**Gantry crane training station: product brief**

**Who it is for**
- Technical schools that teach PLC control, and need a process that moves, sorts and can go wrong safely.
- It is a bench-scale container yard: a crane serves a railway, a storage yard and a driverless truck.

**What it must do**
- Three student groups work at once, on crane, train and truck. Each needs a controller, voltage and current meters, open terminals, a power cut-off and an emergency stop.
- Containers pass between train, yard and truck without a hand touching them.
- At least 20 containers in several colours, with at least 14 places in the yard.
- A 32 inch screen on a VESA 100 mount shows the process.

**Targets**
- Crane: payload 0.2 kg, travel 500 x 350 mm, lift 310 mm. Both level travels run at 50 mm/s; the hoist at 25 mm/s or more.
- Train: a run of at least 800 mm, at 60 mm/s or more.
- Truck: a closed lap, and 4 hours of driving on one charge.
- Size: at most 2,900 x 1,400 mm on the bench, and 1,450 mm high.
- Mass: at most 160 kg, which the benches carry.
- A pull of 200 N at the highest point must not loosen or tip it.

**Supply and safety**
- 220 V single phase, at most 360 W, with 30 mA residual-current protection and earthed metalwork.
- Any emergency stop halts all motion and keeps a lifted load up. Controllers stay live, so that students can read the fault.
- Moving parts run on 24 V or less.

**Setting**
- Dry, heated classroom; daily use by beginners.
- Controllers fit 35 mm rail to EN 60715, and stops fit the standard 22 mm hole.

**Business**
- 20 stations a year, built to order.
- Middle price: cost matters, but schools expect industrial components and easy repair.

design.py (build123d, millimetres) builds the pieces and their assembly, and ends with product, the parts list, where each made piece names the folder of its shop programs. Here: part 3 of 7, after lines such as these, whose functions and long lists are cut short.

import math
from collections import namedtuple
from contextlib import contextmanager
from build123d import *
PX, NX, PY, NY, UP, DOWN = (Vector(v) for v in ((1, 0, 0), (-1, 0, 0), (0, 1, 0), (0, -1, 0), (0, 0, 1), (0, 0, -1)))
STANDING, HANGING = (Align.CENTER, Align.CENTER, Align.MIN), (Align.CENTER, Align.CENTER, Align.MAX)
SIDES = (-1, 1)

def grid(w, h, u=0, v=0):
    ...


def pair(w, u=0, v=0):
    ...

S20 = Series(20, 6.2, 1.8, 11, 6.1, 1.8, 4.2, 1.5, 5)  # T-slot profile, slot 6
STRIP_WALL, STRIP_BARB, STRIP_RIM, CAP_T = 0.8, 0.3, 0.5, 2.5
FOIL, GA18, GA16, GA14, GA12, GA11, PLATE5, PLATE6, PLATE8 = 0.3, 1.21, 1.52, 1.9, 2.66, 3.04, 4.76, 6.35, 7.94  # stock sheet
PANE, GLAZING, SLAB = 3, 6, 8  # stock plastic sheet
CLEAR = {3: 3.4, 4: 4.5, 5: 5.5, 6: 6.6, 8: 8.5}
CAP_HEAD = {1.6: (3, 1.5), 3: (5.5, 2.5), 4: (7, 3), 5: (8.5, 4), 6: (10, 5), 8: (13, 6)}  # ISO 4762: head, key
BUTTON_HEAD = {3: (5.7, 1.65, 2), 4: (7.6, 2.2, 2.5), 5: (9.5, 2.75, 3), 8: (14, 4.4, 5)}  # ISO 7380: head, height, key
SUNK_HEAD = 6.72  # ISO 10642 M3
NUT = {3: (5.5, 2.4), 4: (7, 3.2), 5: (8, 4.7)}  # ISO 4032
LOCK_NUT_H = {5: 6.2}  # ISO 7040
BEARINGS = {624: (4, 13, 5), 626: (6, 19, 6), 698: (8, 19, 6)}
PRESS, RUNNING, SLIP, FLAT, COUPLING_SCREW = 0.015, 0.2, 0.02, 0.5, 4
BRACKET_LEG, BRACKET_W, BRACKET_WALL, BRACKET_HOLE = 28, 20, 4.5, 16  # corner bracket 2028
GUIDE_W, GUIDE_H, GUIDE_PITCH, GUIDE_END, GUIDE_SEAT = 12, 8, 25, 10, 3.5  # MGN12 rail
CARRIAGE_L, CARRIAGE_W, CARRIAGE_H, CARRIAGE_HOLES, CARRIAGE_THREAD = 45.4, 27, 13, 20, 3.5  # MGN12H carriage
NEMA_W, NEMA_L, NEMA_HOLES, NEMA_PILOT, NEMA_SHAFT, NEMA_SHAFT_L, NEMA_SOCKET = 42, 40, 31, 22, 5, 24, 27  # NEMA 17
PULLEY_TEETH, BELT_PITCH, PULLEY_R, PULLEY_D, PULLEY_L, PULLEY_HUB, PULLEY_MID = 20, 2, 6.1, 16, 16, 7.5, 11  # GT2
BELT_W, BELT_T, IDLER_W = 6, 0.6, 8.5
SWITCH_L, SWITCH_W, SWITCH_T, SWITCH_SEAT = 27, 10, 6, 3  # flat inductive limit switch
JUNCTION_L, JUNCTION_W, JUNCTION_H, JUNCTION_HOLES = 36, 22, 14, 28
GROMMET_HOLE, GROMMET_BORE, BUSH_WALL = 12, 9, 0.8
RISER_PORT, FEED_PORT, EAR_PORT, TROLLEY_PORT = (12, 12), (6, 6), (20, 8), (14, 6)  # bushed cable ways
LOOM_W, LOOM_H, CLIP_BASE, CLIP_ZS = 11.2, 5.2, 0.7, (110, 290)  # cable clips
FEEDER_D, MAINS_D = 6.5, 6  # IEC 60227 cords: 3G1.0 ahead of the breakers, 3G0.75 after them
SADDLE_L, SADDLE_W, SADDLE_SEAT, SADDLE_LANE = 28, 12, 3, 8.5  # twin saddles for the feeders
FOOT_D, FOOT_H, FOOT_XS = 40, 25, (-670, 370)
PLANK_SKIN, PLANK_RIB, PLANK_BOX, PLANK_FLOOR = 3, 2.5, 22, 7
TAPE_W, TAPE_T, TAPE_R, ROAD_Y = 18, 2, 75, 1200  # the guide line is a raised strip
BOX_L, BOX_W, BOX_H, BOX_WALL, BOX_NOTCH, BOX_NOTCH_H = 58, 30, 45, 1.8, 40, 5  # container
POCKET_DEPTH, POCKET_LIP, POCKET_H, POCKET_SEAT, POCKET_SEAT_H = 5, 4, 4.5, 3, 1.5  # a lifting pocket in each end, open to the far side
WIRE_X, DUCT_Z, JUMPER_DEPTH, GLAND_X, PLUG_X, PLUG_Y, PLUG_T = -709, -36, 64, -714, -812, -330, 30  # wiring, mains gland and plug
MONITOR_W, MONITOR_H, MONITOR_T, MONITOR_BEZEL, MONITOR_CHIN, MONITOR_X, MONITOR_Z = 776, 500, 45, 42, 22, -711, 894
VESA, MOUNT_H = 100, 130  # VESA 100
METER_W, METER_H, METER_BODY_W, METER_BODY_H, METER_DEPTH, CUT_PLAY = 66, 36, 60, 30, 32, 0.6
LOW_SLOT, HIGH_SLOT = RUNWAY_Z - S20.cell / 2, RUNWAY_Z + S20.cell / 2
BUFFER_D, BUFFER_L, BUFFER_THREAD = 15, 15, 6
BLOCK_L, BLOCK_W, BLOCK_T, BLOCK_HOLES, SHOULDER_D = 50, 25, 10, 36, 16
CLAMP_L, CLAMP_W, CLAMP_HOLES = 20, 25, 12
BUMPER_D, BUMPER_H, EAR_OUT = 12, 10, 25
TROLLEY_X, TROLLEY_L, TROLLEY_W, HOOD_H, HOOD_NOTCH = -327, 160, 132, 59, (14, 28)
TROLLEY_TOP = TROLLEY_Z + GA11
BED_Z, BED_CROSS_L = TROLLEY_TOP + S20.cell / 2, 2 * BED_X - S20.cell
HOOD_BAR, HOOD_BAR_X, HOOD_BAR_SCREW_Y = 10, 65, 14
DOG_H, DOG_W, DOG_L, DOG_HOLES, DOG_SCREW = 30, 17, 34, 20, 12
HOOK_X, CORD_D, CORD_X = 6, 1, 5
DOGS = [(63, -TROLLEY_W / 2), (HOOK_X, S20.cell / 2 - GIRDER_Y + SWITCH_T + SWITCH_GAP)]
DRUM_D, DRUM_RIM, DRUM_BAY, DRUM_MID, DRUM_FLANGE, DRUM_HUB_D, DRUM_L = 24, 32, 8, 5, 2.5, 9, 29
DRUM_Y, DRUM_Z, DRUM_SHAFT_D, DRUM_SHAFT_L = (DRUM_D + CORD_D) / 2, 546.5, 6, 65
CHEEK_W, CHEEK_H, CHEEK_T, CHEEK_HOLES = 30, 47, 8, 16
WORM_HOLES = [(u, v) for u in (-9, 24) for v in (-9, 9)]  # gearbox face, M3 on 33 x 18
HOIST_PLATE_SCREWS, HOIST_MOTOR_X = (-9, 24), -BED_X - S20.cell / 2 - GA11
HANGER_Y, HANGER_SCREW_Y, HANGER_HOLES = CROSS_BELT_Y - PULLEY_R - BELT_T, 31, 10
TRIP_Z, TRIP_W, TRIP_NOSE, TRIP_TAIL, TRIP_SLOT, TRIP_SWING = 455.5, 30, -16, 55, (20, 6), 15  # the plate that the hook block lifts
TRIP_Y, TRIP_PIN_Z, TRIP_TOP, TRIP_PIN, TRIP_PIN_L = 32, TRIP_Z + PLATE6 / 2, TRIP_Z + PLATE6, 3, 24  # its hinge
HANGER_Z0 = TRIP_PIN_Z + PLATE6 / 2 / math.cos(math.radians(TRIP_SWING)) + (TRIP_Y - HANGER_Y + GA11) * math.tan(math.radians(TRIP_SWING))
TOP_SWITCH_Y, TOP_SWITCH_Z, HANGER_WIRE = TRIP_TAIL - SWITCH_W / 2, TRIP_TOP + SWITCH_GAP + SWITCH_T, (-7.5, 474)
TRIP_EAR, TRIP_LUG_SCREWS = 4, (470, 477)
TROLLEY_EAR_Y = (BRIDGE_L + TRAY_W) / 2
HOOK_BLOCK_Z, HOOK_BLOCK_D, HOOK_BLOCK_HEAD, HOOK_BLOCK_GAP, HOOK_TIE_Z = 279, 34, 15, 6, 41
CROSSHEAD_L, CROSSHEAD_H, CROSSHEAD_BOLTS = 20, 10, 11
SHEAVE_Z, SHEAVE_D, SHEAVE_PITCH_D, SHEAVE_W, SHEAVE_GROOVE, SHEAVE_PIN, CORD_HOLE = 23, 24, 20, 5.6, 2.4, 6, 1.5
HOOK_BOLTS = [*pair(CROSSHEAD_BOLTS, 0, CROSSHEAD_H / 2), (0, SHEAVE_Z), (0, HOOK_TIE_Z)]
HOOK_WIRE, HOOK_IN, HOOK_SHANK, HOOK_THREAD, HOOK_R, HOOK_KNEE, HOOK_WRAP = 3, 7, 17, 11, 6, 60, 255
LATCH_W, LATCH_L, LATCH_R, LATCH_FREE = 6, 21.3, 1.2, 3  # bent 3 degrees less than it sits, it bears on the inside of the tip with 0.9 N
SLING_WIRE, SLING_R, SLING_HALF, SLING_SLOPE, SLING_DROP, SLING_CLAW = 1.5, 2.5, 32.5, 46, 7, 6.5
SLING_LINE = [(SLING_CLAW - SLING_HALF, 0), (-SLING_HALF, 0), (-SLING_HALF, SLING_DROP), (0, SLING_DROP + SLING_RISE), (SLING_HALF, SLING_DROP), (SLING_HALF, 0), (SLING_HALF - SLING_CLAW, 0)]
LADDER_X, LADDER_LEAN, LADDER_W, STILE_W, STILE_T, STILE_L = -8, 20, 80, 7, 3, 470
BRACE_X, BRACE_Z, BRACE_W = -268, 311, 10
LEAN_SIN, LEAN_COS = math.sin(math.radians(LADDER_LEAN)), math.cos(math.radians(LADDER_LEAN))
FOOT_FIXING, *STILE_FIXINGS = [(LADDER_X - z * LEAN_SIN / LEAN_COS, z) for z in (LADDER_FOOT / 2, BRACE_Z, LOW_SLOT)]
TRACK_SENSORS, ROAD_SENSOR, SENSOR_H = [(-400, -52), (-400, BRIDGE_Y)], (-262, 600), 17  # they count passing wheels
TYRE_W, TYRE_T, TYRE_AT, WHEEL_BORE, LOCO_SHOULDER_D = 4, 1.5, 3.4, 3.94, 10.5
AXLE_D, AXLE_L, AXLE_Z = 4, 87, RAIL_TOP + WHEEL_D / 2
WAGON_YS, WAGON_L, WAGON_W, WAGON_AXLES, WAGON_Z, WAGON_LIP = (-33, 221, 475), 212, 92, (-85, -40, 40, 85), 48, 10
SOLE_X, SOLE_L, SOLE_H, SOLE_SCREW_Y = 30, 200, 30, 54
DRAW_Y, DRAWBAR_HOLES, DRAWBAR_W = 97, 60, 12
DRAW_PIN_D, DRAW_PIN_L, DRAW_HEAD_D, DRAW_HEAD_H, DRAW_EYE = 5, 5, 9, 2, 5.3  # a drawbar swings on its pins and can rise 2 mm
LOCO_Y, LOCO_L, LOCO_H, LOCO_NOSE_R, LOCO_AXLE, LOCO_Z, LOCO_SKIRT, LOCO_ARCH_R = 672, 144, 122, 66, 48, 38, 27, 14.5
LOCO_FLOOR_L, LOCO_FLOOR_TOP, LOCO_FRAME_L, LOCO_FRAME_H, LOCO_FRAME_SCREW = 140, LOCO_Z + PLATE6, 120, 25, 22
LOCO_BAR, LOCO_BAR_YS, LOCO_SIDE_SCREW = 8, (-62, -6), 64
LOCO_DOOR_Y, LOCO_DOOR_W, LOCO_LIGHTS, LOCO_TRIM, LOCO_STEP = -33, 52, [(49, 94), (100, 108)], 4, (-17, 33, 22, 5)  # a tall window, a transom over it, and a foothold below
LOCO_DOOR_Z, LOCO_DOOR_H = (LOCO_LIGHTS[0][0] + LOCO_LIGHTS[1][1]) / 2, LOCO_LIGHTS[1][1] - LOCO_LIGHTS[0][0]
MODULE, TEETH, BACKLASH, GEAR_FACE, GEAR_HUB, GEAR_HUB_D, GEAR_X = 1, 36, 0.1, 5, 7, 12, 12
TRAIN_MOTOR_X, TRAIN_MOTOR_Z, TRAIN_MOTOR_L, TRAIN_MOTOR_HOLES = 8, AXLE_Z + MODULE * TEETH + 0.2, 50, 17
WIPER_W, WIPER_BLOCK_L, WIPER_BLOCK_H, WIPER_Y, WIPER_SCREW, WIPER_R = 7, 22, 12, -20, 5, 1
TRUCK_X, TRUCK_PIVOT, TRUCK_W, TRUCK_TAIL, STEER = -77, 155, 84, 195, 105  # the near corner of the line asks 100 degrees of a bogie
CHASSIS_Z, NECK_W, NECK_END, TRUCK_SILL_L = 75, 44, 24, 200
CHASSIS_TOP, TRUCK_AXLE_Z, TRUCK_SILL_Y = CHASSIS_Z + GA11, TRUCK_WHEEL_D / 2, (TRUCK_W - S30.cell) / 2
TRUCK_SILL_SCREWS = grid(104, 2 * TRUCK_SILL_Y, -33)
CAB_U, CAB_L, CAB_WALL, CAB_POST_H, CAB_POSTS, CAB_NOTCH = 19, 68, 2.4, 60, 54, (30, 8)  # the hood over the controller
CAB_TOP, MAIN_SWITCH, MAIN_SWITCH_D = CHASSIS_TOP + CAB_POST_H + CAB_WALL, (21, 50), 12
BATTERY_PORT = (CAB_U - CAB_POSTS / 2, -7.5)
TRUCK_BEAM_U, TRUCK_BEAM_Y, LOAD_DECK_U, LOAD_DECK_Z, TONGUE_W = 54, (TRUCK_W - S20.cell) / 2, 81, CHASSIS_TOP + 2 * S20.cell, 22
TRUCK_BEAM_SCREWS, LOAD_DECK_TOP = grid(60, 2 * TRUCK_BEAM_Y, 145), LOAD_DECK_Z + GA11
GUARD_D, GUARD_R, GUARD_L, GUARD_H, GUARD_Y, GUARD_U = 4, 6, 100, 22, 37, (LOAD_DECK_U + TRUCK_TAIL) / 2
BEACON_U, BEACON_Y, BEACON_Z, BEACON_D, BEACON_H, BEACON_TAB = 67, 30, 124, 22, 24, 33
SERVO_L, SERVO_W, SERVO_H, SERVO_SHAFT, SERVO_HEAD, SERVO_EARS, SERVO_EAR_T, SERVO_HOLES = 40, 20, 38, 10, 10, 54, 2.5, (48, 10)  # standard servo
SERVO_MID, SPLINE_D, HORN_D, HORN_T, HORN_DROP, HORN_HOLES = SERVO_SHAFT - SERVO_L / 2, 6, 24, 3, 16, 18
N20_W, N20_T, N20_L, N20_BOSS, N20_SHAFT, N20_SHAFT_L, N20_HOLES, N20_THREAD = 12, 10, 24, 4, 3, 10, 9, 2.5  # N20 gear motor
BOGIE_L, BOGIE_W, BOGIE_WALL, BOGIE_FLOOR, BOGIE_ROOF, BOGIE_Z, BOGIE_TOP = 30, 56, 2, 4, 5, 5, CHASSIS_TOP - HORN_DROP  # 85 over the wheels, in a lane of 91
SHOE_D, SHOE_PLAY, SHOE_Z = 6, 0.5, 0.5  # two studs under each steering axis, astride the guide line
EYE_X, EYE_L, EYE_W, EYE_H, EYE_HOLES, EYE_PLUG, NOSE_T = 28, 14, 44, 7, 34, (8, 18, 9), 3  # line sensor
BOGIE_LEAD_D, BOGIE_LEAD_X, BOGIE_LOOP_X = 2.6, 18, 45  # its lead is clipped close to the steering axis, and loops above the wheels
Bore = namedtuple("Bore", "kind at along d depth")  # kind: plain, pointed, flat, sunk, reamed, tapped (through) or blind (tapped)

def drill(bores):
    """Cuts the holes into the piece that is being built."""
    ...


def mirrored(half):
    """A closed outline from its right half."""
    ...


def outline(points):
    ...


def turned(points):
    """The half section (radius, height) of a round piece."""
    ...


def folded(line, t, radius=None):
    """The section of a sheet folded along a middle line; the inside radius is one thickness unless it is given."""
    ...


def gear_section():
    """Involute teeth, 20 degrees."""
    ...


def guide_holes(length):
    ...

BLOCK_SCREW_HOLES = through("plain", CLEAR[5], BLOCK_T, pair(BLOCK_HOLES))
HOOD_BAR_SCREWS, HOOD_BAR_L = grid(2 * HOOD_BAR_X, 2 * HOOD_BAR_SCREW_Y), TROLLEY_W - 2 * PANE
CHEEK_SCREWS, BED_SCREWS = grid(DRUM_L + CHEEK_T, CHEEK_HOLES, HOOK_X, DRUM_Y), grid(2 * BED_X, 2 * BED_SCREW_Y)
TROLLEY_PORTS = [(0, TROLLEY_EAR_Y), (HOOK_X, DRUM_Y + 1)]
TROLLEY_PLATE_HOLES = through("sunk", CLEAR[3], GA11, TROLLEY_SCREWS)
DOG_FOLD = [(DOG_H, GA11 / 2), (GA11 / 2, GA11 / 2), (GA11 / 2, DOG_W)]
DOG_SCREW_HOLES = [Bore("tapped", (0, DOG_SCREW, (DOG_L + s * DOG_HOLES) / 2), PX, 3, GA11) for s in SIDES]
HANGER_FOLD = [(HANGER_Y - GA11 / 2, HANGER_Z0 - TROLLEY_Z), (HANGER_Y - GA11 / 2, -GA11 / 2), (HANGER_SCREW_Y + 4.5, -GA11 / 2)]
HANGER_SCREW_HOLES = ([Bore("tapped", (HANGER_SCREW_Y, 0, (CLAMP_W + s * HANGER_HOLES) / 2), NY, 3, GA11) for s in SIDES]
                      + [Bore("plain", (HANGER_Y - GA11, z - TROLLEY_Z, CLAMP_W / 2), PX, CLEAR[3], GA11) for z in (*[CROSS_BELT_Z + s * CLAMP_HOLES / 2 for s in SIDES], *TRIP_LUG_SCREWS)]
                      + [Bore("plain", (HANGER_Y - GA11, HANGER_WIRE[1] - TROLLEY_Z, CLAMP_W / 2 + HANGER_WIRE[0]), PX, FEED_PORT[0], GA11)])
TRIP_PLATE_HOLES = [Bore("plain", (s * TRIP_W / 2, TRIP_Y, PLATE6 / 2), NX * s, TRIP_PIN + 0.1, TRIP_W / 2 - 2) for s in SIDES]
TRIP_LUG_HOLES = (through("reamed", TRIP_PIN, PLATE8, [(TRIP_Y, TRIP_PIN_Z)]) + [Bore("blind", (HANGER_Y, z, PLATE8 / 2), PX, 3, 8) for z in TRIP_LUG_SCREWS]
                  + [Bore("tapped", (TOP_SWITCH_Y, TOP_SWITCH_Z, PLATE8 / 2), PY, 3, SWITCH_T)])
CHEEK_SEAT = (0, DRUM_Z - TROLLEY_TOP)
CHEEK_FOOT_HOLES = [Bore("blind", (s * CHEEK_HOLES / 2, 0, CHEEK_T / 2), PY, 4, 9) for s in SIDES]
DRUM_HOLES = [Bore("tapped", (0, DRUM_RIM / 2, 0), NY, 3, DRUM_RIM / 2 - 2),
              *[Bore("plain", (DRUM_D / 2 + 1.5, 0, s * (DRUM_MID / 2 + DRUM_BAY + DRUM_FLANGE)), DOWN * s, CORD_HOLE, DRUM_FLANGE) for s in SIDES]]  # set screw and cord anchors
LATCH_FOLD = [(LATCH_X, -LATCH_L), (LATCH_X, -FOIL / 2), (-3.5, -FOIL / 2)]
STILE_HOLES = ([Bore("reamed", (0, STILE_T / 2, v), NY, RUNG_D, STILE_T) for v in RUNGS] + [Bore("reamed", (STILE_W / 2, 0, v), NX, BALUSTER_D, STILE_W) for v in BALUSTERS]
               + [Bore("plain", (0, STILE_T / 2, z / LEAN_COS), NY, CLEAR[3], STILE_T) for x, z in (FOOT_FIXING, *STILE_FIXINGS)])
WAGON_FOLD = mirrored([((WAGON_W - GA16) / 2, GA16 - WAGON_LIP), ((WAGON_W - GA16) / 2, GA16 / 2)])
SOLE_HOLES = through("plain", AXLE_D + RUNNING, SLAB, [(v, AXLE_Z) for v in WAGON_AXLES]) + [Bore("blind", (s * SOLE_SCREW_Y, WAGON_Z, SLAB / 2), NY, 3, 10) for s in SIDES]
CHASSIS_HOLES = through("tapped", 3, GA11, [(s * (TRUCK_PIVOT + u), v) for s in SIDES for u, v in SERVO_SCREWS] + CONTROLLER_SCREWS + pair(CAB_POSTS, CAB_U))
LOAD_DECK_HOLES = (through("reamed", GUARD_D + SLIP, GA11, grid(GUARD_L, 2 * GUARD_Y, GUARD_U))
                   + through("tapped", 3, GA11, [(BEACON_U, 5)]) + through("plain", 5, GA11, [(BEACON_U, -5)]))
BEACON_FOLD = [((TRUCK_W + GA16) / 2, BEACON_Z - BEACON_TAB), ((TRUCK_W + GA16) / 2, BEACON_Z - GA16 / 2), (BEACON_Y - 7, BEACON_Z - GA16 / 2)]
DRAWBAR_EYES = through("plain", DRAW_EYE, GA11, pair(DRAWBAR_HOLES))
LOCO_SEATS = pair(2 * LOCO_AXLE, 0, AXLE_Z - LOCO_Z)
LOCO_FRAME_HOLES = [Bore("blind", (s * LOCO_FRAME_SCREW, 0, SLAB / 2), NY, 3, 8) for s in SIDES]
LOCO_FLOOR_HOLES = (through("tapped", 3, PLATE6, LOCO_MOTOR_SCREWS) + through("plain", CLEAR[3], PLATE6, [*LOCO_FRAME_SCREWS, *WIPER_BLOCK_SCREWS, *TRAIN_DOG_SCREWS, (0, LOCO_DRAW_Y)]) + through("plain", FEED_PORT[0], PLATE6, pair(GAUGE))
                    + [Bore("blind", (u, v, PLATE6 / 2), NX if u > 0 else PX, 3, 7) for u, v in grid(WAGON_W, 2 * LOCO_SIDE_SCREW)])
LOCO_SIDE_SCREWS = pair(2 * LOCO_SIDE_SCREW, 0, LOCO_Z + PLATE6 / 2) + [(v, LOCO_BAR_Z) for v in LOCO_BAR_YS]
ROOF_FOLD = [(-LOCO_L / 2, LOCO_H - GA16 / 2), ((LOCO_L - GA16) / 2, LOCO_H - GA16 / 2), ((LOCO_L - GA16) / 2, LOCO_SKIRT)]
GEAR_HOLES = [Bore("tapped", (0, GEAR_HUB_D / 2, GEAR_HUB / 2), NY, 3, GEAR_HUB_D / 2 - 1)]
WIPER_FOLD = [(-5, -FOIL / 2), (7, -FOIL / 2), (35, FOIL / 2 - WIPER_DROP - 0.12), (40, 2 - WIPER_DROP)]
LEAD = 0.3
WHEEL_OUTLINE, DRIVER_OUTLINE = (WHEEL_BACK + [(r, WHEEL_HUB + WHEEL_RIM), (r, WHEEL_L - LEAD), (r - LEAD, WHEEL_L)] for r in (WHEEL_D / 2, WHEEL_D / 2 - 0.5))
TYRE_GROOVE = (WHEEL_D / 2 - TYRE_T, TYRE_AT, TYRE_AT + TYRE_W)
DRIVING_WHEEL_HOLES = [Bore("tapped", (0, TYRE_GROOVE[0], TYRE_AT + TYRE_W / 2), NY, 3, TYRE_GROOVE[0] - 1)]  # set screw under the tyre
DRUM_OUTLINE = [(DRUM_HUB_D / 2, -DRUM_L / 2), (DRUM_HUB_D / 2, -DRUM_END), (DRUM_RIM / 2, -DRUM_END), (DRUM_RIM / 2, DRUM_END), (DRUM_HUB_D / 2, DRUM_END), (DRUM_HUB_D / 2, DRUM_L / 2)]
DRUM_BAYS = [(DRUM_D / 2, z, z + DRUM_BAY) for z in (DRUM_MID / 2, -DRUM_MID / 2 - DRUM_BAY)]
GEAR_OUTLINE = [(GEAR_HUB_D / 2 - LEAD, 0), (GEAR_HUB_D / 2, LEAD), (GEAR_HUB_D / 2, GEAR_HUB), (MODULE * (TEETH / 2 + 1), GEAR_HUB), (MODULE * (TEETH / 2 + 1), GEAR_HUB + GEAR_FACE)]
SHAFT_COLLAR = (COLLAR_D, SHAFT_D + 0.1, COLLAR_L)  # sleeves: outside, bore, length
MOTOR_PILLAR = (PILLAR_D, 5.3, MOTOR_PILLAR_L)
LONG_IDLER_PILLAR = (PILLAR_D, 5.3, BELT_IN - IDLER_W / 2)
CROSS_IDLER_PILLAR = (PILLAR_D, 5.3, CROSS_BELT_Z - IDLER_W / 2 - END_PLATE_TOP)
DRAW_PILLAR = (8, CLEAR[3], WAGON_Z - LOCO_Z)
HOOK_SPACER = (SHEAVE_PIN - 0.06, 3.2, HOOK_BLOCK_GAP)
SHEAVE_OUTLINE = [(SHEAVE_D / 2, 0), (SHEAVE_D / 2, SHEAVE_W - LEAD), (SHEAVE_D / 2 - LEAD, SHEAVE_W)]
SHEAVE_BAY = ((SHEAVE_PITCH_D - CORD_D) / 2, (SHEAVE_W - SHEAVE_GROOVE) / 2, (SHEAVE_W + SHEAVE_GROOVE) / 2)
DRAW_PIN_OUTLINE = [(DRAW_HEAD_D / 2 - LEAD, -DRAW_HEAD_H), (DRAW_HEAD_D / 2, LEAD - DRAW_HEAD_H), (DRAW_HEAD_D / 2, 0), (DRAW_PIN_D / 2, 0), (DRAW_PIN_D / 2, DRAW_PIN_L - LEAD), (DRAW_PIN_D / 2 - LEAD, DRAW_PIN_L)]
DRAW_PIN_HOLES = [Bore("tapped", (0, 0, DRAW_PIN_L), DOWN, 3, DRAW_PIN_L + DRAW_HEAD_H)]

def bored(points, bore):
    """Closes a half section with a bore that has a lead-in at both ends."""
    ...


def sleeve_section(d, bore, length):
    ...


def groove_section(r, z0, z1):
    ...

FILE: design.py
def make_trolley_plate():
    with BuildPart() as plate:
        with BuildSketch() as face:
            Rectangle(TROLLEY_L, TROLLEY_W)
            with Locations((0, TROLLEY_EAR_Y)):
                Rectangle(JUNCTION_L + 4, 2 * TROLLEY_EAR_Y - TROLLEY_W)
            fillet(face.vertices(), 1.5)
            with Locations((HOOK_X, 0)):  # the cords drop here
                SlotOverall(DRUM_L - 2, 4, mode=Mode.SUBTRACT)
            with Locations(*TROLLEY_PORTS):
                SlotOverall(*TROLLEY_PORT, mode=Mode.SUBTRACT)
            with Locations(*BED_SCREWS):
                Circle(CLEAR[5] / 2, mode=Mode.SUBTRACT)
            with Locations(*CHEEK_SCREWS):
                Circle(CLEAR[4] / 2, mode=Mode.SUBTRACT)
            with Locations(*HOOD_BAR_SCREWS, *pair(HANGER_HOLES, HOOK_X, HANGER_SCREW_Y), *pair(JUNCTION_HOLES, 0, TROLLEY_EAR_Y), *[p for x, y in DOGS for p in pair(DOG_HOLES, x, y + DOG_SCREW)]):
                Circle(CLEAR[3] / 2, mode=Mode.SUBTRACT)
        extrude(amount=GA11)
        drill(TROLLEY_PLATE_HOLES)
    return plate.part

def make_belt_hanger():
    """Takes the ends of the trolley's belt and the trip plate's lug; its lower edge is the hoist's hard stop."""
    with BuildPart() as hanger:
        extrude(folded(HANGER_FOLD, GA11), CLAMP_W)
        drill(HANGER_SCREW_HOLES)
    return hanger.part


def make_trip_plate():
    """Lies round both falls, so that the hook block lifts it however it swings. At 6 degrees its tail has left the top switch."""
    with BuildPart() as plate:
        with BuildSketch():
            with Locations((0, TRIP_NOSE)):
                RectangleRounded(TRIP_W, TRIP_TAIL - TRIP_NOSE, 2, align=(Align.CENTER, Align.MIN))
            RectangleRounded(*TRIP_SLOT, 2, mode=Mode.SUBTRACT)
            with Locations((0, TRIP_Y)):
                RectangleRounded(PLATE8 + 2 * RUNNING, 2 * TRIP_EAR + 5, 1, mode=Mode.SUBTRACT)
        extrude(amount=PLATE6)
        drill(TRIP_PLATE_HOLES)
    return plate.part


def make_trip_lug():
    """Its ear takes the trip plate's pin, its heel is the plate's rest, and its arm holds the top switch."""
    ear, heel, arm, top = TRIP_PIN_Z - TRIP_EAR, TOP_SWITCH_Y - SWITCH_W / 2 - 1, TOP_SWITCH_Z + SWITCH_T, TRIP_LUG_SCREWS[1] + 4
    front, back = TRIP_Y - TRIP_EAR, TRIP_Y + TRIP_EAR
    with BuildPart() as lug:
        with BuildSketch() as face:
            add(outline([(HANGER_Y, HANGER_Z0), (front, HANGER_Z0), (front, ear), (back, ear), (back, TRIP_TOP), (heel, TRIP_TOP), (heel, TOP_SWITCH_Z),
                         (TRIP_TAIL, TOP_SWITCH_Z), (TRIP_TAIL, arm), (back, arm), (back, top), (HANGER_Y, top)]))
            fillet(face.vertices(), 1)
        extrude(amount=PLATE8)
        drill(TRIP_LUG_HOLES)
    return lug.part


def make_switch_dog():
    """The inner one trips the trolley's limit switches; the one in front is free for a sensor that the students add."""
    with BuildPart() as dog:
        extrude(folded(DOG_FOLD, GA11), DOG_L)
        drill(DOG_SCREW_HOLES)
    return dog.part


def make_hoist_motor_plate():
    with BuildPart() as plate:
        with BuildSketch():
            with Locations((7, TROLLEY_TOP - DRUM_Z)):
                RectangleRounded(47, DRUM_Z - TROLLEY_TOP + 16, 2, align=(Align.CENTER, Align.MIN))
            Circle(4.2, mode=Mode.SUBTRACT)
            with Locations(*WORM_HOLES):
                Circle(CLEAR[3] / 2, mode=Mode.SUBTRACT)
            with Locations(*[(u, BED_Z - DRUM_Z) for u in HOIST_PLATE_SCREWS]):
                Circle(CLEAR[5] / 2, mode=Mode.SUBTRACT)
        extrude(amount=GA11)
    return plate.part


def make_hood_side():
    """The hood keeps hands from the hoist all round and above. Cables come in through the notch, behind which a bar of the bed leaves a gap of 8."""
    with BuildPart() as wall:
        with BuildSketch():
            Rectangle(TROLLEY_L, HOOD_H, align=(Align.CENTER, Align.MIN))
            Rectangle(*HOOD_NOTCH, align=(Align.CENTER, Align.MIN), mode=Mode.SUBTRACT)
            with Locations(*pair(2 * HOOD_BAR_X, 0, HOOD_BAR / 2)):
                Circle(CLEAR[3] / 2, mode=Mode.SUBTRACT)
        extrude(amount=PANE)
    return wall.part


def make_hood_end():
    with BuildPart() as wall:
        with BuildSketch():
            Rectangle(HOOD_BAR_L, HOOD_H, align=(Align.CENTER, Align.MIN))
        extrude(amount=PANE)
    return wall.part


def make_hood_top():
    with BuildPart() as top:
        with BuildSketch():
            Rectangle(TROLLEY_L, TROLLEY_W)
        extrude(amount=PANE)
    return top.part


def make_ladder_brace():
    with BuildPart() as brace:
        with BuildSketch() as face:
            for x, z in STILE_FIXINGS:
                with Locations(((x + BRACE_X) / 2, z)):
                    Rectangle(x - BRACE_X + BRACE_W, BRACE_W)
            with Locations((BRACE_X, (BRACE_Z + LOW_SLOT) / 2)):
                Rectangle(BRACE_W, LOW_SLOT - BRACE_Z)
            fillet(face.vertices(), 2)
            with Locations(*STILE_FIXINGS, (BRACE_X, LOW_SLOT)):
                Circle(CLEAR[3] / 2, mode=Mode.SUBTRACT)
        extrude(amount=GA14)
    return brace.part


def make_stile():
    with BuildPart() as stile:
        toe = STILE_W / 2 * LEAN_SIN / LEAN_COS
        extrude(Plane.XZ * outline([(-STILE_W / 2, toe), (STILE_W / 2, -toe), (STILE_W / 2, STILE_L), (-STILE_W / 2, STILE_L)]), STILE_T / 2, both=True)
        drill(STILE_HOLES)
    return stile.part


def make_wagon_deck():
    with BuildPart() as deck:
        extrude(folded(WAGON_FOLD, GA16), WAGON_L)
        drill([Bore("plain", (u, 0, WAGON_L / 2 + v), PY, CLEAR[3], GA16) for u, v in [*grid(2 * SOLE_X, 2 * SOLE_SCREW_Y), (0, -DRAW_Y), (0, DRAW_Y)]])
    return deck.part


def make_sole_bar():
    """The wagon's axles run in it."""
    with BuildPart() as bar:
        with BuildSketch():
            with Locations((0, WAGON_Z - SOLE_H / 2)):
                Rectangle(SOLE_L, SOLE_H)
        extrude(amount=SLAB)
        drill(SOLE_HOLES)
    return bar.part


def make_truck_chassis():
    """A steering servo hangs through it at each end; at the front it is drawn in to a low neck."""
    with BuildPart() as chassis:
        with BuildSketch() as face:
            half = [(-TRUCK_PIVOT - NECK_END, NECK_W / 2), (-TRUCK_SILL_L / 2 - (TRUCK_W - NECK_W) / 2, NECK_W / 2), (-TRUCK_SILL_L / 2, TRUCK_W / 2), (TRUCK_TAIL, TRUCK_W / 2)]
            add(outline([*half, *[(u, -v) for u, v in reversed(half)]]))
            with Locations((TRUCK_PIVOT + NECK_END, 0)):  # the rear bogie's lead swings here
                Rectangle(NECK_END, NECK_W, align=(Align.MIN, Align.CENTER), mode=Mode.SUBTRACT)
            fillet(face.vertices(), 4)
            with Locations(*pair(2 * (TRUCK_PIVOT + SERVO_MID))):
                RectangleRounded(SERVO_L + CUT_PLAY, SERVO_W + CUT_PLAY, 1.5, mode=Mode.SUBTRACT)
            with Locations(*TRUCK_SILL_SCREWS, *TRUCK_BEAM_SCREWS):
                Circle(CLEAR[5] / 2, mode=Mode.SUBTRACT)
            with Locations(BATTERY_PORT):
                Circle(FEED_PORT[0] / 2, mode=Mode.SUBTRACT)
        extrude(amount=GA11)
        drill(CHASSIS_HOLES)
    return chassis.part


def make_load_deck():
    """Takes one container across the road; the load sensor stands on its tongue."""
    with BuildPart() as deck:
        with BuildSketch() as face:
            with Locations((TRUCK_TAIL, 0)):
                Rectangle(TRUCK_TAIL - LOAD_DECK_U, TRUCK_W, align=(Align.MAX, Align.CENTER))
                Rectangle(TRUCK_TAIL - TRUCK_BEAM_U, TONGUE_W, align=(Align.MAX, Align.CENTER))
            fillet(face.vertices(), 2)
            with Locations(*TRUCK_BEAM_SCREWS):
                Circle(CLEAR[5] / 2, mode=Mode.SUBTRACT)
        extrude(amount=GA11)
        drill(LOAD_DECK_HOLES)
    return deck.part


def make_beacon_bracket():
    with BuildPart() as bracket:
        extrude(folded(BEACON_FOLD, GA16), BEACON_D)
        fillet(bracket.edges().filter_by(Axis.X).group_by(Axis.Y)[0], BEACON_D / 2 - 1)
        drill([Bore("plain", (TRUCK_W / 2, LOAD_DECK_Z - S20.cell / 2, BEACON_D / 2), PX, CLEAR[5], GA16), Bore("plain", (BEACON_Y, BEACON_Z, BEACON_D / 2), NY, CLEAR[3], GA16)])
    return bracket.part


def make_drawbar():
    with BuildPart() as bar:
        with BuildSketch():
            SlotCenterToCenter(DRAWBAR_HOLES, DRAWBAR_W)
        extrude(amount=GA11)
        drill(DRAWBAR_EYES)
    return bar.part


def make_loco_floor():
    with BuildPart() as floor:
        with BuildSketch():
            Rectangle(WAGON_W, LOCO_FLOOR_L)
            with Locations((GEAR_X + GEAR_HUB + GEAR_FACE / 2, LOCO_AXLE)):  # the gears mesh here
                RectangleRounded(GEAR_FACE + 3, 30, 2, mode=Mode.SUBTRACT)
        extrude(amount=PLATE6)
        drill(LOCO_FLOOR_HOLES)
    return floor.part


def loco_lights():
    with BuildSketch() as lights:
        for low, high in LOCO_LIGHTS:
            with Locations((LOCO_DOOR_Y, (low + high) / 2)):
                RectangleRounded(LOCO_DOOR_W, high - low, 2)
    return lights.sketch


def loco_door():
    with BuildSketch() as door:
        with Locations((LOCO_DOOR_Y, LOCO_DOOR_Z)):
            RectangleRounded(LOCO_DOOR_W + 2 * LOCO_TRIM, LOCO_DOOR_H + 2 * LOCO_TRIM, LOCO_TRIM)
    return door.sketch


def make_loco_side():
    with BuildPart() as side:
        with BuildSketch() as face:
            with Locations((0, LOCO_SKIRT)):
                Rectangle(LOCO_L, LOCO_H - LOCO_SKIRT, align=(Align.CENTER, Align.MIN))
            fillet(face.vertices().sort_by_distance((LOCO_L / 2, LOCO_H))[0], LOCO_NOSE_R)
            fillet([v for v in face.vertices() if v.X < 0 or v.Y < LOCO_Z], 2)
            with Locations(*pair(2 * LOCO_AXLE, 0, AXLE_Z)):
                Circle(LOCO_ARCH_R, mode=Mode.SUBTRACT)
            add(loco_lights(), mode=Mode.SUBTRACT)
            with Locations(LOCO_STEP[:2]):
                SlotOverall(*LOCO_STEP[2:], mode=Mode.SUBTRACT)
            with Locations(*LOCO_SIDE_SCREWS):
                Circle(CLEAR[3] / 2, mode=Mode.SUBTRACT)
        extrude(amount=GA11)
    return side.part


def make_loco_window_frame():
    with BuildPart() as frame:
        extrude(loco_door(), GA16)
        extrude(loco_lights(), GA16, mode=Mode.SUBTRACT)
    return frame.part


def make_loco_roof():
    with BuildPart() as roof:
        extrude(folded(ROOF_FOLD, GA16, LOCO_NOSE_R - GA16), WAGON_W)
        drill([Bore("plain", (v, LOCO_H, WAGON_W / 2), NY, CLEAR[3], GA16) for v in LOCO_BAR_YS])
    return roof.part


def make_loco_side_window():
    with BuildPart() as pane:
        extrude(loco_door(), PANE)
    return pane.part


def make_loco_rear_window():
    with BuildPart() as pane:
        with BuildSketch():
            Rectangle(WAGON_W, LOCO_H - GA16 - LOCO_FLOOR_TOP, align=(Align.CENTER, Align.MIN))
        extrude(amount=PANE)
    return pane.part


def make_wiper():
    """A leaf that picks up the motor's current. It is drawn as it sits on the rail, and made WIPER_FREE further bent."""
    with BuildPart() as wiper:
        extrude(folded(WIPER_FOLD, FOIL, WIPER_R), WIPER_W)
        drill([Bore("plain", (0, 0, WIPER_W / 2), NY, CLEAR[3], FOIL)])
    return wiper.part


def make_hook_latch():
    """Gives way inward to the sling or a finger, and closes the hook's mouth behind it."""
    with BuildPart() as latch:
        extrude(folded(LATCH_FOLD, FOIL, LATCH_R), LATCH_W)
        drill([Bore("plain", (0, 0, LATCH_W / 2), NY, HOOK_WIRE + RUNNING, FOIL)])
    return latch.part


def make_hook_cheek():
    with BuildPart() as cheek:
        with BuildSketch() as face:
            belly, head = HOOK_BLOCK_D / 2, HOOK_BLOCK_HEAD / 2
            upper = math.asin((belly - head) / (HOOK_TIE_Z - SHEAVE_Z))
            lower = math.acos(belly / math.hypot(CROSSHEAD_L / 2, SHEAVE_Z)) - math.atan2(SHEAVE_Z, CROSSHEAD_L / 2)
            tangents = [(r * math.cos(a), z + r * math.sin(a)) for r, z, a in ((belly, SHEAVE_Z, lower), (belly, SHEAVE_Z, upper), (head, HOOK_TIE_Z, upper))]
            with BuildLine():
                Polyline((0, 0), (CROSSHEAD_L / 2, 0), tangents[0])
                RadiusArc(tangents[0], tangents[1], -belly)
                Line(tangents[1], tangents[2])
                RadiusArc(tangents[2], (0, HOOK_TIE_Z + head), -head)
                mirror(about=Plane.YZ)
            make_face()
            fillet(face.vertices().group_by(Axis.Y)[0].filter_by(lambda v: abs(v.X) > 1), 2)
            with Locations(*HOOK_BOLTS):
                Circle(CLEAR[3] / 2, mode=Mode.SUBTRACT)
        extrude(amount=GA11)
    return cheek.part


# ================================================================ milled pieces
def bearing_seats(points, size, t, shoulder):
    """Pockets with a lead-in and a shoulder for the outer ring, from the top of a block of thickness t."""
    _, outside, width = BEARINGS[size]
    with Locations(*[(u, v, t) for u, v in points]):
        CounterBoreHole(shoulder / 2, (outside - PRESS) / 2, width, t)
        Cone((outside - PRESS) / 2, outside / 2 + LEAD, LEAD, align=HANGING, mode=Mode.SUBTRACT)


def make_bearing_block():
    with BuildPart() as block:
        Box(BLOCK_L, BLOCK_W, BLOCK_T, align=STANDING)
        bearing_seats([(0, 0)], 698, BLOCK_T, SHOULDER_D)
        drill(BLOCK_SCREW_HOLES)
    return block.part


def make_drum_cheek():
    with BuildPart() as cheek:
        Box(CHEEK_W, CHEEK_H, CHEEK_T, align=(Align.CENTER, Align.MIN, Align.MIN))
        bearing_seats([CHEEK_SEAT], 626, CHEEK_T, SHOULDER_D)
        drill(CHEEK_FOOT_HOLES)
    return cheek.part


def make_loco_frame():
    with BuildPart() as frame:
        Box(LOCO_FRAME_L, LOCO_FRAME_H, SLAB, align=(Align.CENTER, Align.MAX, Align.MIN))
        bearing_seats(LOCO_SEATS, 624, SLAB, LOCO_SHOULDER_D)
        drill(LOCO_FRAME_HOLES)
    return frame.part


# ================================================================ turned pieces
def make_shaft_collar():
    with BuildPart() as collar:
        revolve(sleeve_section(*SHAFT_COLLAR), Axis.Z)
    return collar.part


def make_motor_pillar():
    with BuildPart() as pillar:
        revolve(sleeve_section(*MOTOR_PILLAR), Axis.Z)
    return pillar.part


def make_long_idler_pillar():
    with BuildPart() as pillar:
        revolve(sleeve_section(*LONG_IDLER_PILLAR), Axis.Z)
    return pillar.part


def make_cross_idler_pillar():
    with BuildPart() as pillar:
        revolve(sleeve_section(*CROSS_IDLER_PILLAR), Axis.Z)
    return pillar.part


def make_draw_pillar():
    with BuildPart() as pillar:
        revolve(sleeve_section(*DRAW_PILLAR), Axis.Z)
    return pillar.part


def make_draw_pin():
    with BuildPart() as pin:
        revolve(turned([(0, -DRAW_HEAD_H), *DRAW_PIN_OUTLINE, (0, DRAW_PIN_L)]), Axis.Z)
        drill(DRAW_PIN_HOLES)
    return pin.part


def make_drum():
    """Each bay takes eight turns of cord: four for the lift, and over three that stay on."""
    with BuildPart() as drum:
        revolve(bored(DRUM_OUTLINE, DRUM_SHAFT_D + SLIP), Axis.Z)
        for bay in DRUM_BAYS:
            revolve(groove_section(*bay), Axis.Z, mode=Mode.SUBTRACT)
        drill(DRUM_HOLES)
    return drum.part


def make_sheave():
    """Lies in the bight of the cord, whose two ends are wound on the drum, and shares the load between the falls."""
    with BuildPart() as sheave:
        revolve(bored(SHEAVE_OUTLINE, SHEAVE_PIN), Axis.Z)
        revolve(groove_section(*SHEAVE_BAY), Axis.Z, mode=Mode.SUBTRACT)
    return sheave.part


def make_hook_spacer():
    with BuildPart() as spacer:
        revolve(sleeve_section(*HOOK_SPACER), Axis.Z)
    return spacer.part


def make_wheel():
    """Carries no torque, and is captive between rail and frame if its press fit should relax."""
    with BuildPart() as wheel:
        revolve(bored(WHEEL_OUTLINE, WHEEL_BORE), Axis.Z)
    return wheel.part


def make_driving_wheel():
    with BuildPart() as wheel:
        revolve(bored(DRIVER_OUTLINE, WHEEL_BORE), Axis.Z)
        revolve(groove_section(*TYRE_GROOVE), Axis.Z, mode=Mode.SUBTRACT)
        drill(DRIVING_WHEEL_HOLES)
    return wheel.part


def make_spur_gear():
    with BuildPart() as gear:
        revolve(bored(GEAR_OUTLINE, AXLE_D + SLIP), Axis.Z)
        extrude(gear_section(), GEAR_HUB + GEAR_FACE, dir=UP, mode=Mode.INTERSECT)
        drill(GEAR_HOLES)
    return gear.part


# ================================================================ bent wire and printed pieces
def make_hook():
    with BuildPart() as hook:
        with BuildLine(Plane.XZ) as path:
            Line((0, 0), (0, -HOOK_SHANK))
            CenterArc((HOOK_R, -HOOK_SHANK), HOOK_R, 180, HOOK_KNEE)
            CenterArc((0, -HOOK_SHANK - 2 * HOOK_R * math.sin(math.radians(HOOK_KNEE))), HOOK_R, HOOK_KNEE, -HOOK_WRAP)
        with BuildSketch():
            Circle(HOOK_WIRE / 2)
        sweep(path=path.wire())
    return hook.part


def make_sling():
    """A stiff yoke that stays on the hook, whose wire it straddles closely and so hangs square.
    The bridge slides its two claws into a container's pockets from behind, with 2 to spare all round, so that the crane picks up and lets go by itself."""
    with BuildPart() as sling:
        with BuildLine(Plane.XZ) as path:
            FilletPolyline(*SLING_LINE, radius=SLING_R)
        with BuildSketch(Plane.YZ.offset(SLING_LINE[0][0])):
            Circle(SLING_WIRE / 2)
        sweep(path=path.wire())
    return sling.part


def make_guard_rail():
    with BuildPart() as rail:
        with BuildLine(Plane.XZ) as path:
            FilletPolyline((0, 0), (0, GUARD_H), (GUARD_L, GUARD_H), (GUARD_L, 0), radius=GUARD_R)
        with BuildSketch():
            Circle(GUARD_D / 2)
        sweep(path=path.wire())
    return rail.part


def make_truck_bogie():
    """Hangs on a servo's horn, with a gear motor in each side and the line sensor under its nose.
    Its two studs keep the steering axis over the guide line, and the sensor tells the servo which way the line runs from there."""
    inside, nose = BOGIE_W / 2 - BOGIE_WALL, BOGIE_Z + EYE_H
    with BuildPart() as bogie:
        block(-BOGIE_L / 2, BOGIE_L / 2, -BOGIE_W / 2, BOGIE_W / 2, BOGIE_Z, BOGIE_TOP)
        fillet(bogie.edges().filter_by(Axis.X), 2)
        with BuildSketch(Plane.XY.offset(nose)):
            RectangleRounded(EYE_X + EYE_L / 2, EYE_W + 2, 4, align=(Align.MIN, Align.CENTER))
            with Locations((EYE_X, 0)):
                Rectangle(EYE_PLUG[0] + CUT_PLAY, EYE_PLUG[1] + CUT_PLAY, mode=Mode.SUBTRACT)
                with GridLocations(0, EYE_HOLES, 1, 2):
                    Circle(CLEAR[3] / 2, mode=Mode.SUBTRACT)
        extrude(amount=NOSE_T)
        block(-BOGIE_L / 2, BOGIE_L / 2 - BOGIE_WALL, -inside, inside, BOGIE_Z + BOGIE_FLOOR, BOGIE_TOP - BOGIE_ROOF, Mode.SUBTRACT)
        with BuildSketch(Plane.XZ):  # the motors slide in from behind, to their bosses
            with Locations((-BOGIE_L / 2, TRUCK_AXLE_Z)):
                SlotCenterToCenter(BOGIE_L, N20_BOSS + RUNNING)
            with Locations((0, TRUCK_AXLE_Z)), GridLocations(0, N20_HOLES, 1, 2):
                Circle(0.9)
        extrude(amount=BOGIE_W, both=True, mode=Mode.SUBTRACT)
        with BuildSketch(Plane.YZ):  # way out for their leads
            with Locations((0, TRUCK_AXLE_Z)):
                SlotOverall(EYE_PLUG[1] + 2, 7)
        extrude(amount=BOGIE_L, mode=Mode.SUBTRACT)
        with BuildSketch(Plane.XY.offset(BOGIE_TOP)), Locations((BOGIE_LEAD_X, 0)):  # clip for the sensor's lead
            Circle(3.5)
            Circle(BOGIE_LEAD_D / 2 + RUNNING, mode=Mode.SUBTRACT)
            Rectangle(4, BOGIE_LEAD_D - 2 * RUNNING, align=(Align.MIN, Align.CENTER), mode=Mode.SUBTRACT)
        extrude(amount=-BOGIE_ROOF)
        round_bar(CLEAR[3], BOGIE_TOP - BOGIE_ROOF, BOGIE_TOP, pair(HORN_HOLES), Mode.SUBTRACT)
        round_bar(7, BOGIE_Z, BOGIE_Z + BOGIE_FLOOR, pair(HORN_HOLES), Mode.SUBTRACT)  # for the driver
        round_bar(SHOE_D, SHOE_Z, BOGIE_Z, [(0, s * ((TAPE_W + SHOE_D) / 2 + SHOE_PLAY)) for s in SIDES])
        chamfer(bogie.edges().group_by(Axis.Z)[0], LEAD)
    return bogie.part


def make_truck_hood():
    with BuildPart() as hood:
        Box(CAB_L, TRUCK_W, CAB_POST_H + CAB_WALL, align=STANDING)
        fillet(hood.edges().filter_by(Axis.Z), 3)
        chamfer(hood.edges().group_by(Axis.Z)[-1], 1)
        Box(CAB_L - 2 * CAB_WALL, TRUCK_W - 2 * CAB_WALL, CAB_POST_H, align=STANDING, mode=Mode.SUBTRACT)
        Box(CAB_L, *CAB_NOTCH, align=STANDING, mode=Mode.SUBTRACT)  # the leads come in at both ends
        round_bar(CLEAR[3], CAB_POST_H, CAB_POST_H + CAB_WALL, pair(CAB_POSTS), Mode.SUBTRACT)
        drill([Bore("plain", (MAIN_SWITCH[0], -TRUCK_W / 2, MAIN_SWITCH[1]), PY, MAIN_SWITCH_D + 2 * RUNNING, CAB_WALL)])
    return hood.part


def make_container():
    end, root, lip = BOX_L / 2, BOX_L / 2 - POCKET_DEPTH, BOX_H - POCKET_LIP
    floor, sill = lip - POCKET_H, lip - POCKET_H - POCKET_DEPTH
    with BuildPart() as pockets:  # each has a flared mouth, a sloping floor, and a vee in its roof that centres the claw
        roof = [(-POCKET_SEAT, lip), (0, lip + POCKET_SEAT_H), (POCKET_SEAT, lip), (BOX_W / 2 - POCKET_SEAT, lip), (BOX_W / 2, lip + POCKET_SEAT_H)]
        extrude(Plane.YZ * outline([*roof, (BOX_W / 2, sill), (-POCKET_SEAT, sill)]), end)
        extrude(Plane.XZ * outline([(end, sill), (end, BOX_H), (root, BOX_H), (root, floor)]), BOX_W, both=True, mode=Mode.INTERSECT)
        mirror(about=Plane.YZ)
    with BuildPart() as box:
        Box(BOX_L, BOX_W, BOX_H, align=STANDING)
        fillet(box.edges().filter_by(Axis.Z), 1)
        room = [(end - BOX_WALL, 0), (end - BOX_WALL, sill - 1), (root - BOX_WALL, floor - 1), (root - BOX_WALL, BOX_H - BOX_WALL)]
        extrude(Plane.XZ * outline(mirrored(room)), BOX_W / 2 - BOX_WALL, both=True, mode=Mode.SUBTRACT)  # open below
        Box(BOX_NOTCH, BOX_W, BOX_NOTCH_H, align=STANDING, mode=Mode.SUBTRACT)
        add(pockets.part, mode=Mode.SUBTRACT)
    return box.part


# ================================================================ bought parts, to their catalogue sizes
def hexagon(flats, z=0):
    with BuildSketch(Plane.XY.offset(z)) as face:
        RegularPolygon(flats / 2, 6, major_radius=False)
    return face.sketch


def block(x0, x1, y0, y1, z0, z1, mode=Mode.ADD):
    with Locations((x0, y0, z0)):
        Box(x1 - x0, y1 - y0, z1 - z0, align=Align.MIN, mode=mode)


def round_bar(d, z0, z1, points=((0, 0),), mode=Mode.ADD):
    with Locations(*[(u, v, z0) for u, v in points]):
        Cylinder(d / 2, z1 - z0, align=STANDING, mode=mode)


def make_cap_screw(m, length):
    head, key = CAP_HEAD[m]
    with BuildPart() as screw:
        round_bar(head, 0, m)
        round_bar(m, -length, 0)
        extrude(hexagon(key, m / 2), m, mode=Mode.SUBTRACT)
    return screw.part


def make_button_screw(m, length):
    head, height, key = BUTTON_HEAD[m]
    with BuildPart() as screw:
        revolve(turned([(0, -length), (m / 2, -length), (m / 2, 0), (head / 2, 0), (head / 2, 0.15 * height), (0.4 * head, 0.6 * height), (0.23 * head, height), (0, height)]), Axis.Z)
        extrude(hexagon(key, height / 3), height, mode=Mode.SUBTRACT)
    return screw.part


def make_sunk_screw(m, length):
    with BuildPart() as screw:
        revolve(turned([(0, -length), (m / 2, -length), (m / 2, (m - SUNK_HEAD) / 2), (SUNK_HEAD / 2, 0), (0, 0)]), Axis.Z)
        extrude(hexagon(2), -1.3, mode=Mode.SUBTRACT)
    return screw.part


def make_set_screw(m, length):
    with BuildPart() as screw:
        round_bar(m, -length, 0)
        extrude(hexagon(m / 2), -1.5, mode=Mode.SUBTRACT)
    return screw.part


def make_trip_pin():
    with BuildPart() as pin:
        Cylinder((TRIP_PIN + PRESS) / 2, TRIP_PIN_L)
        chamfer(pin.edges().filter_by(GeomType.CIRCLE), LEAD)
    return pin.part


def make_nut(m):
    with BuildPart() as nut:
        extrude(hexagon(NUT[m][0]), NUT[m][1])
        Hole(m / 2)
    return nut.part


def make_lock_nut(m):
    with BuildPart() as nut:
        extrude(hexagon(NUT[m][0]), NUT[m][1])
        round_bar(NUT[m][0] - 0.2, 0, LOCK_NUT_H[m])
        Hole(m / 2)
    return nut.part


def make_washer(bore, outside, t):
    with BuildPart() as washer:
        round_bar(outside, 0, t)
        Hole(bore / 2)
    return washer.part


def slot_nut_span(s):
    return -0.6, -0.8 * s.depth


def make_slot_nut(s, m):
    """z = 0 is the profile's face; x runs along the slot."""
    top, bottom = slot_nut_span(s)
    neck, wing = s.slot / 2 - 0.1, s.cavity / 2 - 0.4
    with BuildPart() as nut:
        section = outline(mirrored([(neck, top), (neck, -s.lip), (wing, -s.lip), (wing, bottom + wing - neck), (neck, bottom)]))
        extrude(Plane.YZ * section, s.cell / 4, both=True)
        Hole(m / 2)
    return nut.part


def make_bearing_ring(size, outer):
    """Inner rings sit on seats ground to k5, whose few microns of interference are not drawn"""
    bore, outside, width = BEARINGS[size]
    race = bore + 0.32 * (outside - bore)
    with BuildPart() as ring:
        round_bar(outside if outer else race, 0, width)
        Hole((race + 0.4 if outer else bore) / 2)
    return ring.part

def make_foot():
    with BuildPart() as foot:
        Cone(FOOT_D / 2, FOOT_D / 2 - 5, FOOT_H, align=HANGING)
        round_bar(8, 0, 8)
    return foot.part


def make_corner_bracket():
    """The corner lies on y; the legs run along x and z."""
    with BuildPart() as bracket:
        extrude(Plane.XZ * outline([(0, 0), (BRACKET_LEG, 0), (BRACKET_LEG, BRACKET_WALL), (BRACKET_WALL, BRACKET_LEG), (0, BRACKET_LEG)]), BRACKET_W / 2, both=True)
        block(BRACKET_WALL, BRACKET_LEG, 2 - BRACKET_W / 2, BRACKET_W / 2 - 2, BRACKET_WALL, BRACKET_LEG, Mode.SUBTRACT)
        drill([Bore("plain", (BRACKET_HOLE, 0, 0), UP, CLEAR[5], BRACKET_WALL), Bore("plain", (0, 0, BRACKET_HOLE), PX, CLEAR[5], BRACKET_WALL)])
    return bracket.part


def make_end_cap(cells):
    """Its pegs have crush ribs; drawn plain"""
    with BuildPart() as cap:
        with BuildSketch():
            RectangleRounded(cells * S20.cell, S20.cell, S20.corner)
        extrude(amount=CAP_T)
        chamfer(cap.edges().group_by(Axis.Z)[-1], 0.6)
        with GridLocations(S20.cell, 0, cells, 1):
            Cylinder(S20.bore / 2 + 0.045, 5, align=HANGING)
    return cap.part


def make_buffer():
    with BuildPart() as buffer:
        round_bar(BUFFER_D, 0, BUFFER_L)
        fillet(buffer.edges().group_by(Axis.Z)[-1], 1)
        round_bar(5, 0, BUFFER_THREAD, mode=Mode.SUBTRACT)
    return buffer.part


def make_bumper():
    with BuildPart() as bumper:
        round_bar(BUMPER_D, 0, BUMPER_H)
        with Locations((0, 0, BUMPER_H)):
            CounterBoreHole(1.6, 3, BUMPER_H - GUIDE_SEAT)
    return bumper.part


def make_guide_rail(length):
    with BuildPart() as rail:
        Box(length, GUIDE_W, GUIDE_H, align=STANDING)
        with Locations(*[(0, s * GUIDE_W / 2, 5.5) for s in SIDES]):
            Box(length, 2, 2, mode=Mode.SUBTRACT)
        with Locations(*[(u, 0, GUIDE_H) for u in guide_holes(length)]):
            CounterBoreHole(1.75, 3, GUIDE_H - GUIDE_SEAT, GUIDE_H)
    return rail.part


def make_guide_carriage():
    with BuildPart() as carriage:
        block(-CARRIAGE_L / 2, CARRIAGE_L / 2, -CARRIAGE_W / 2, CARRIAGE_W / 2, 3, CARRIAGE_H)
        side = GUIDE_W / 2 + 0.05
        extrude(Plane.YZ * outline(mirrored([(side, 0), (side, 4.55), (side - 1, 4.55), (side - 1, 6.45), (side, 6.45), (side, GUIDE_H + 0.05)])), CARRIAGE_L, both=True, mode=Mode.SUBTRACT)
        drill([Bore("blind", (u, v, CARRIAGE_H), DOWN, 3, CARRIAGE_THREAD) for u, v in grid(CARRIAGE_HOLES, CARRIAGE_HOLES)])
    return carriage.part


def make_stepper_motor():
    with BuildPart() as motor:
        Box(NEMA_W, NEMA_W, NEMA_L, align=HANGING)
        chamfer(motor.edges().filter_by(Axis.Z), 4)
        round_bar(NEMA_PILOT, 0, 2)
        block(-8, 8, -NEMA_SOCKET, -NEMA_W / 2, -NEMA_L, 10 - NEMA_L)  # keyed socket
        round_bar(3, -4.5, 0, grid(NEMA_HOLES, NEMA_HOLES), Mode.SUBTRACT)
        round_bar(NEMA_SHAFT + 0.1, -30, 2, mode=Mode.SUBTRACT)
    return motor.part


def make_motor_shaft(d, inside, length, flat_from=4):
    with BuildPart() as shaft:
        round_bar(d, -inside, length)
        block(-d, d, d / 2 - FLAT, d, flat_from, length, Mode.SUBTRACT)
    return shaft.part


def make_hoist_motor():
    with BuildPart() as motor:
        block(-15, 31, -16, 16, -21.5, 0)
        fillet(motor.edges().filter_by(Axis.Z), 3)
        round_bar(8, 0, 2)
        with Locations(Plane((31, 0, -10.8), z_dir=PX)):
            Cylinder(12.2, 31, align=STANDING)
            Cylinder(10, 40, align=STANDING)  # encoder
        round_bar(3, -6, 0, WORM_HOLES, Mode.SUBTRACT)
        round_bar(DRUM_SHAFT_D + 0.1, -18, 2, mode=Mode.SUBTRACT)
    return motor.part


def make_train_motor():
    with BuildPart() as motor:
        round_bar(25, -21, 0)
        round_bar(24.4, -TRAIN_MOTOR_L, -21)
        round_bar(7, 0, 2.5)
        round_bar(3, -6, 0, pair(TRAIN_MOTOR_HOLES), Mode.SUBTRACT)
        round_bar(AXLE_D + 0.1, -15, 2.5, mode=Mode.SUBTRACT)
    return motor.part


def make_pulley(bore):
    with BuildPart() as pulley:
        with BuildSketch():
            Circle(PULLEY_R)
            with PolarLocations(PULLEY_R, PULLEY_TEETH, 9):
                Rectangle(1.5, 1.1, mode=Mode.SUBTRACT)
        extrude(amount=PULLEY_L)
        round_bar(PULLEY_D, 0, PULLEY_HUB)
        round_bar(PULLEY_D, 2 * PULLEY_MID - PULLEY_HUB, PULLEY_L)
        Hole(bore / 2 + 0.01)
        drill([Bore("tapped", (0, PULLEY_D / 2, PULLEY_HUB / 2), NY, 3, PULLEY_D / 2)])
    return pulley.part


def make_idler_wheel():
    with BuildPart() as wheel:
        half = [(PULLEY_R, 3.4), (9, 3.4), (9, IDLER_W / 2 - 0.3), (3.55, IDLER_W / 2 - 0.3)]
        revolve(turned([*half, *[(r, -z) for r, z in reversed(half)]]), Axis.Z)
    return wheel.part


def make_idler_race():
    with BuildPart() as race:
        Cylinder(3.5, IDLER_W)
        Hole(2.52)
    return race.part


def make_belt(centres):
    with BuildPart() as belt:
        with BuildSketch():
            with Locations((centres / 2, 0)):
                SlotCenterToCenter(centres, 2 * (PULLEY_R + BELT_T))
                SlotCenterToCenter(centres, 2 * PULLEY_R, mode=Mode.SUBTRACT)
        extrude(amount=BELT_W / 2, both=True)
    return belt.part


def make_coupling(d, length, first, second):
    with BuildPart() as coupling:
        round_bar(d, 0, length)
        revolve(groove_section(d / 2 - 0.5, length / 2 - 2, length / 2 + 2), Axis.Z, mode=Mode.SUBTRACT)
        round_bar(first + SLIP, 0, length / 2, mode=Mode.SUBTRACT)
        round_bar(second + SLIP, length / 2, length, mode=Mode.SUBTRACT)
        drill([Bore("tapped", (0, d / 2, z), NY, 3, d / 2) for z in (COUPLING_SCREW, length - COUPLING_SCREW)])
    return coupling.part


def make_cord_winding():
    with BuildPart() as winding:
        round_bar(DRUM_D + 2 * CORD_D, 0, DRUM_MID / 2 + DRUM_BAY - CORD_X + CORD_D / 2)
        Hole(DRUM_D / 2)
    return winding.part


def make_limit_switch():
    with BuildPart() as switch:
        Box(SWITCH_L, SWITCH_W, SWITCH_T, align=STANDING)
        chamfer(switch.edges().filter_by(Axis.Z), 1)
        with Locations((0, 0, SWITCH_T)):
            CounterBoreHole(1.6, 3.1, SWITCH_T - SWITCH_SEAT)
    return switch.part


def make_track_sensor():
    with BuildPart() as sensor:
        Box(11, 20, SENSOR_H, align=STANDING)
        chamfer(sensor.edges().filter_by(Axis.Z), 1)
        round_bar(4.6, -PLANK_SKIN - 1, 0, [(0, 5)])  # cable outlet
        drill([Bore("plain", (0, -5, 0), UP, 3.2, SENSOR_H), Bore("plain", (-5.5, 4, SENSOR_H - 3), PX, 4, 0.5)])
    return sensor.part


def make_junction_box():
    with BuildPart() as box:
        Box(JUNCTION_L, JUNCTION_W, JUNCTION_H, align=HANGING)
        fillet(box.edges().filter_by(Axis.Z), 2)
        round_bar(3, -7, 0, pair(JUNCTION_HOLES), Mode.SUBTRACT)
    return box.part


def make_grommet():
    with BuildPart() as grommet:
        round_bar(GROMMET_HOLE + 2, -GA16 - 1, 1)
        revolve(groove_section(GROMMET_HOLE / 2, -GA16, 0), Axis.Z, mode=Mode.SUBTRACT)
        Hole(GROMMET_BORE / 2)
    return grommet.part


def make_bush(port, t):
    """Lines a cable way through a plate of thickness t, whose top is z = 0; its retaining bead is drawn as a tight fit"""
    length, width = port
    with BuildPart() as bush:
        for wider, z0, z1, mode in ((BUSH_WALL, 0, BUSH_WALL, Mode.ADD), (0.1, -t, 0, Mode.ADD), (-BUSH_WALL, -t, BUSH_WALL, Mode.SUBTRACT)):
            with BuildSketch(Plane.XY.offset(z0)):
                SlotOverall(length + 2 * wider, width + 2 * wider) if length > width else Circle(width / 2 + wider)
            extrude(amount=z1 - z0, mode=mode)
    return bush.part


def make_cable_clip():
    """The cables run along x."""
    with BuildPart() as clip:
        Box(19, 19, CLIP_BASE, align=STANDING)
        Box(8, LOOM_W + 2, CLIP_BASE + LOOM_H + 1, align=STANDING)
        block(-4, 4, -LOOM_W / 2, LOOM_W / 2, CLIP_BASE, CLIP_BASE + LOOM_H, Mode.SUBTRACT)
        block(-4, 4, 0, LOOM_W, CLIP_BASE, CLIP_BASE + 1.5, Mode.SUBTRACT)
    return clip.part


def make_feeder_saddle():
    """Clamps a feeder on each side of its screw; they run along x."""
    with BuildPart() as saddle:
        Box(SADDLE_W, SADDLE_L, FEEDER_D + 1.5, align=STANDING)
        with Locations(*[(0, s * SADDLE_LANE) for s in SIDES]):
            Box(SADDLE_W, FEEDER_D, FEEDER_D, align=STANDING, mode=Mode.SUBTRACT)
        with Locations((0, 0, FEEDER_D + 1.5)):
            CounterBoreHole(CLEAR[5] / 2, 4.9, FEEDER_D + 1.5 - SADDLE_SEAT)
    return saddle.part


def make_gland():
    with BuildPart() as gland:
        round_bar(12, -8, 22)
        extrude(hexagon(15), 3.5)
        round_bar(16.7, 5.5, 17)
        Hole(3.3)
    return gland.part


def make_gland_nut():
    with BuildPart() as nut:
        extrude(hexagon(17), 5)
        Hole(6)
    return nut.part


def make_mains_plug():
    """Three flat pins, GB 1002, on a residual-current breaker with its test and reset buttons; the cord enters at the origin."""
    with BuildPart() as plug:
        block(-24, 24, -PLUG_T / 2, PLUG_T / 2, 20, 90)
        fillet(plug.edges().filter_by(Axis.Z), 5)
        Cone(5, 8, 20, align=STANDING)
        with Locations(*[(u, v, 50) for u, v in pair(18, 0, PLUG_T / 2)]):
            Box(10, 3, 8)
        with Locations((0, 0, 90)), PolarLocations(8.5, 3, 90):
            Box(6.4, 1.5, 18, align=STANDING)
    return plug.part


def make_monitor():
    with BuildPart() as case:
        block(-MONITOR_W / 2, MONITOR_W / 2, -MONITOR_H / 2, MONITOR_H / 2, 0, MONITOR_T)
        chamfer(case.edges().group_by(Axis.Z)[-1], 1.5)
        block(MONITOR_BEZEL - MONITOR_W / 2, MONITOR_W / 2 - MONITOR_BEZEL, 58 - MONITOR_H / 2, MONITOR_H / 2 - MONITOR_BEZEL, MONITOR_T - 8, MONITOR_T, Mode.SUBTRACT)
        round_bar(4, 0, 10, grid(VESA, VESA), Mode.SUBTRACT)
    return case.part


def make_monitor_speaker_bar():
    with BuildPart() as bar:
        block(2 - MONITOR_W / 2, MONITOR_W / 2 - 2, 2 - MONITOR_H / 2, MONITOR_CHIN - MONITOR_H / 2, MONITOR_T, MONITOR_T + 2)
        round_bar(8, MONITOR_T, MONITOR_T + 2, [(MONITOR_W / 2 - 40, 12 - MONITOR_H / 2)], Mode.SUBTRACT)
    return bar.part


def make_meter():
    """z = 0 is the panel's face, as on all the panel's fittings."""
    with BuildPart() as meter:
        Box(METER_W, METER_H, 5, align=STANDING)
        Box(METER_BODY_W, METER_BODY_H, METER_DEPTH, align=HANGING)
        block(4 - METER_W / 2, METER_W / 2 - 4, 3.5 - METER_H / 2, METER_H / 2 - 3.5, 3, 5, Mode.SUBTRACT)
        extrude(Plane.XZ * outline(mirrored([((METER_BODY_W + CUT_PLAY) / 2 + 0.7, -GA16), (METER_BODY_W / 2 - 0.1, -7)])), 4, both=True)  # spring catches
        with Locations(*[(s * (METER_BODY_W / 2 - 1.7), 0, 0) for s in SIDES]):
            Box(1.4, METER_BODY_H, 20, align=HANGING, mode=Mode.SUBTRACT)
    return meter.part
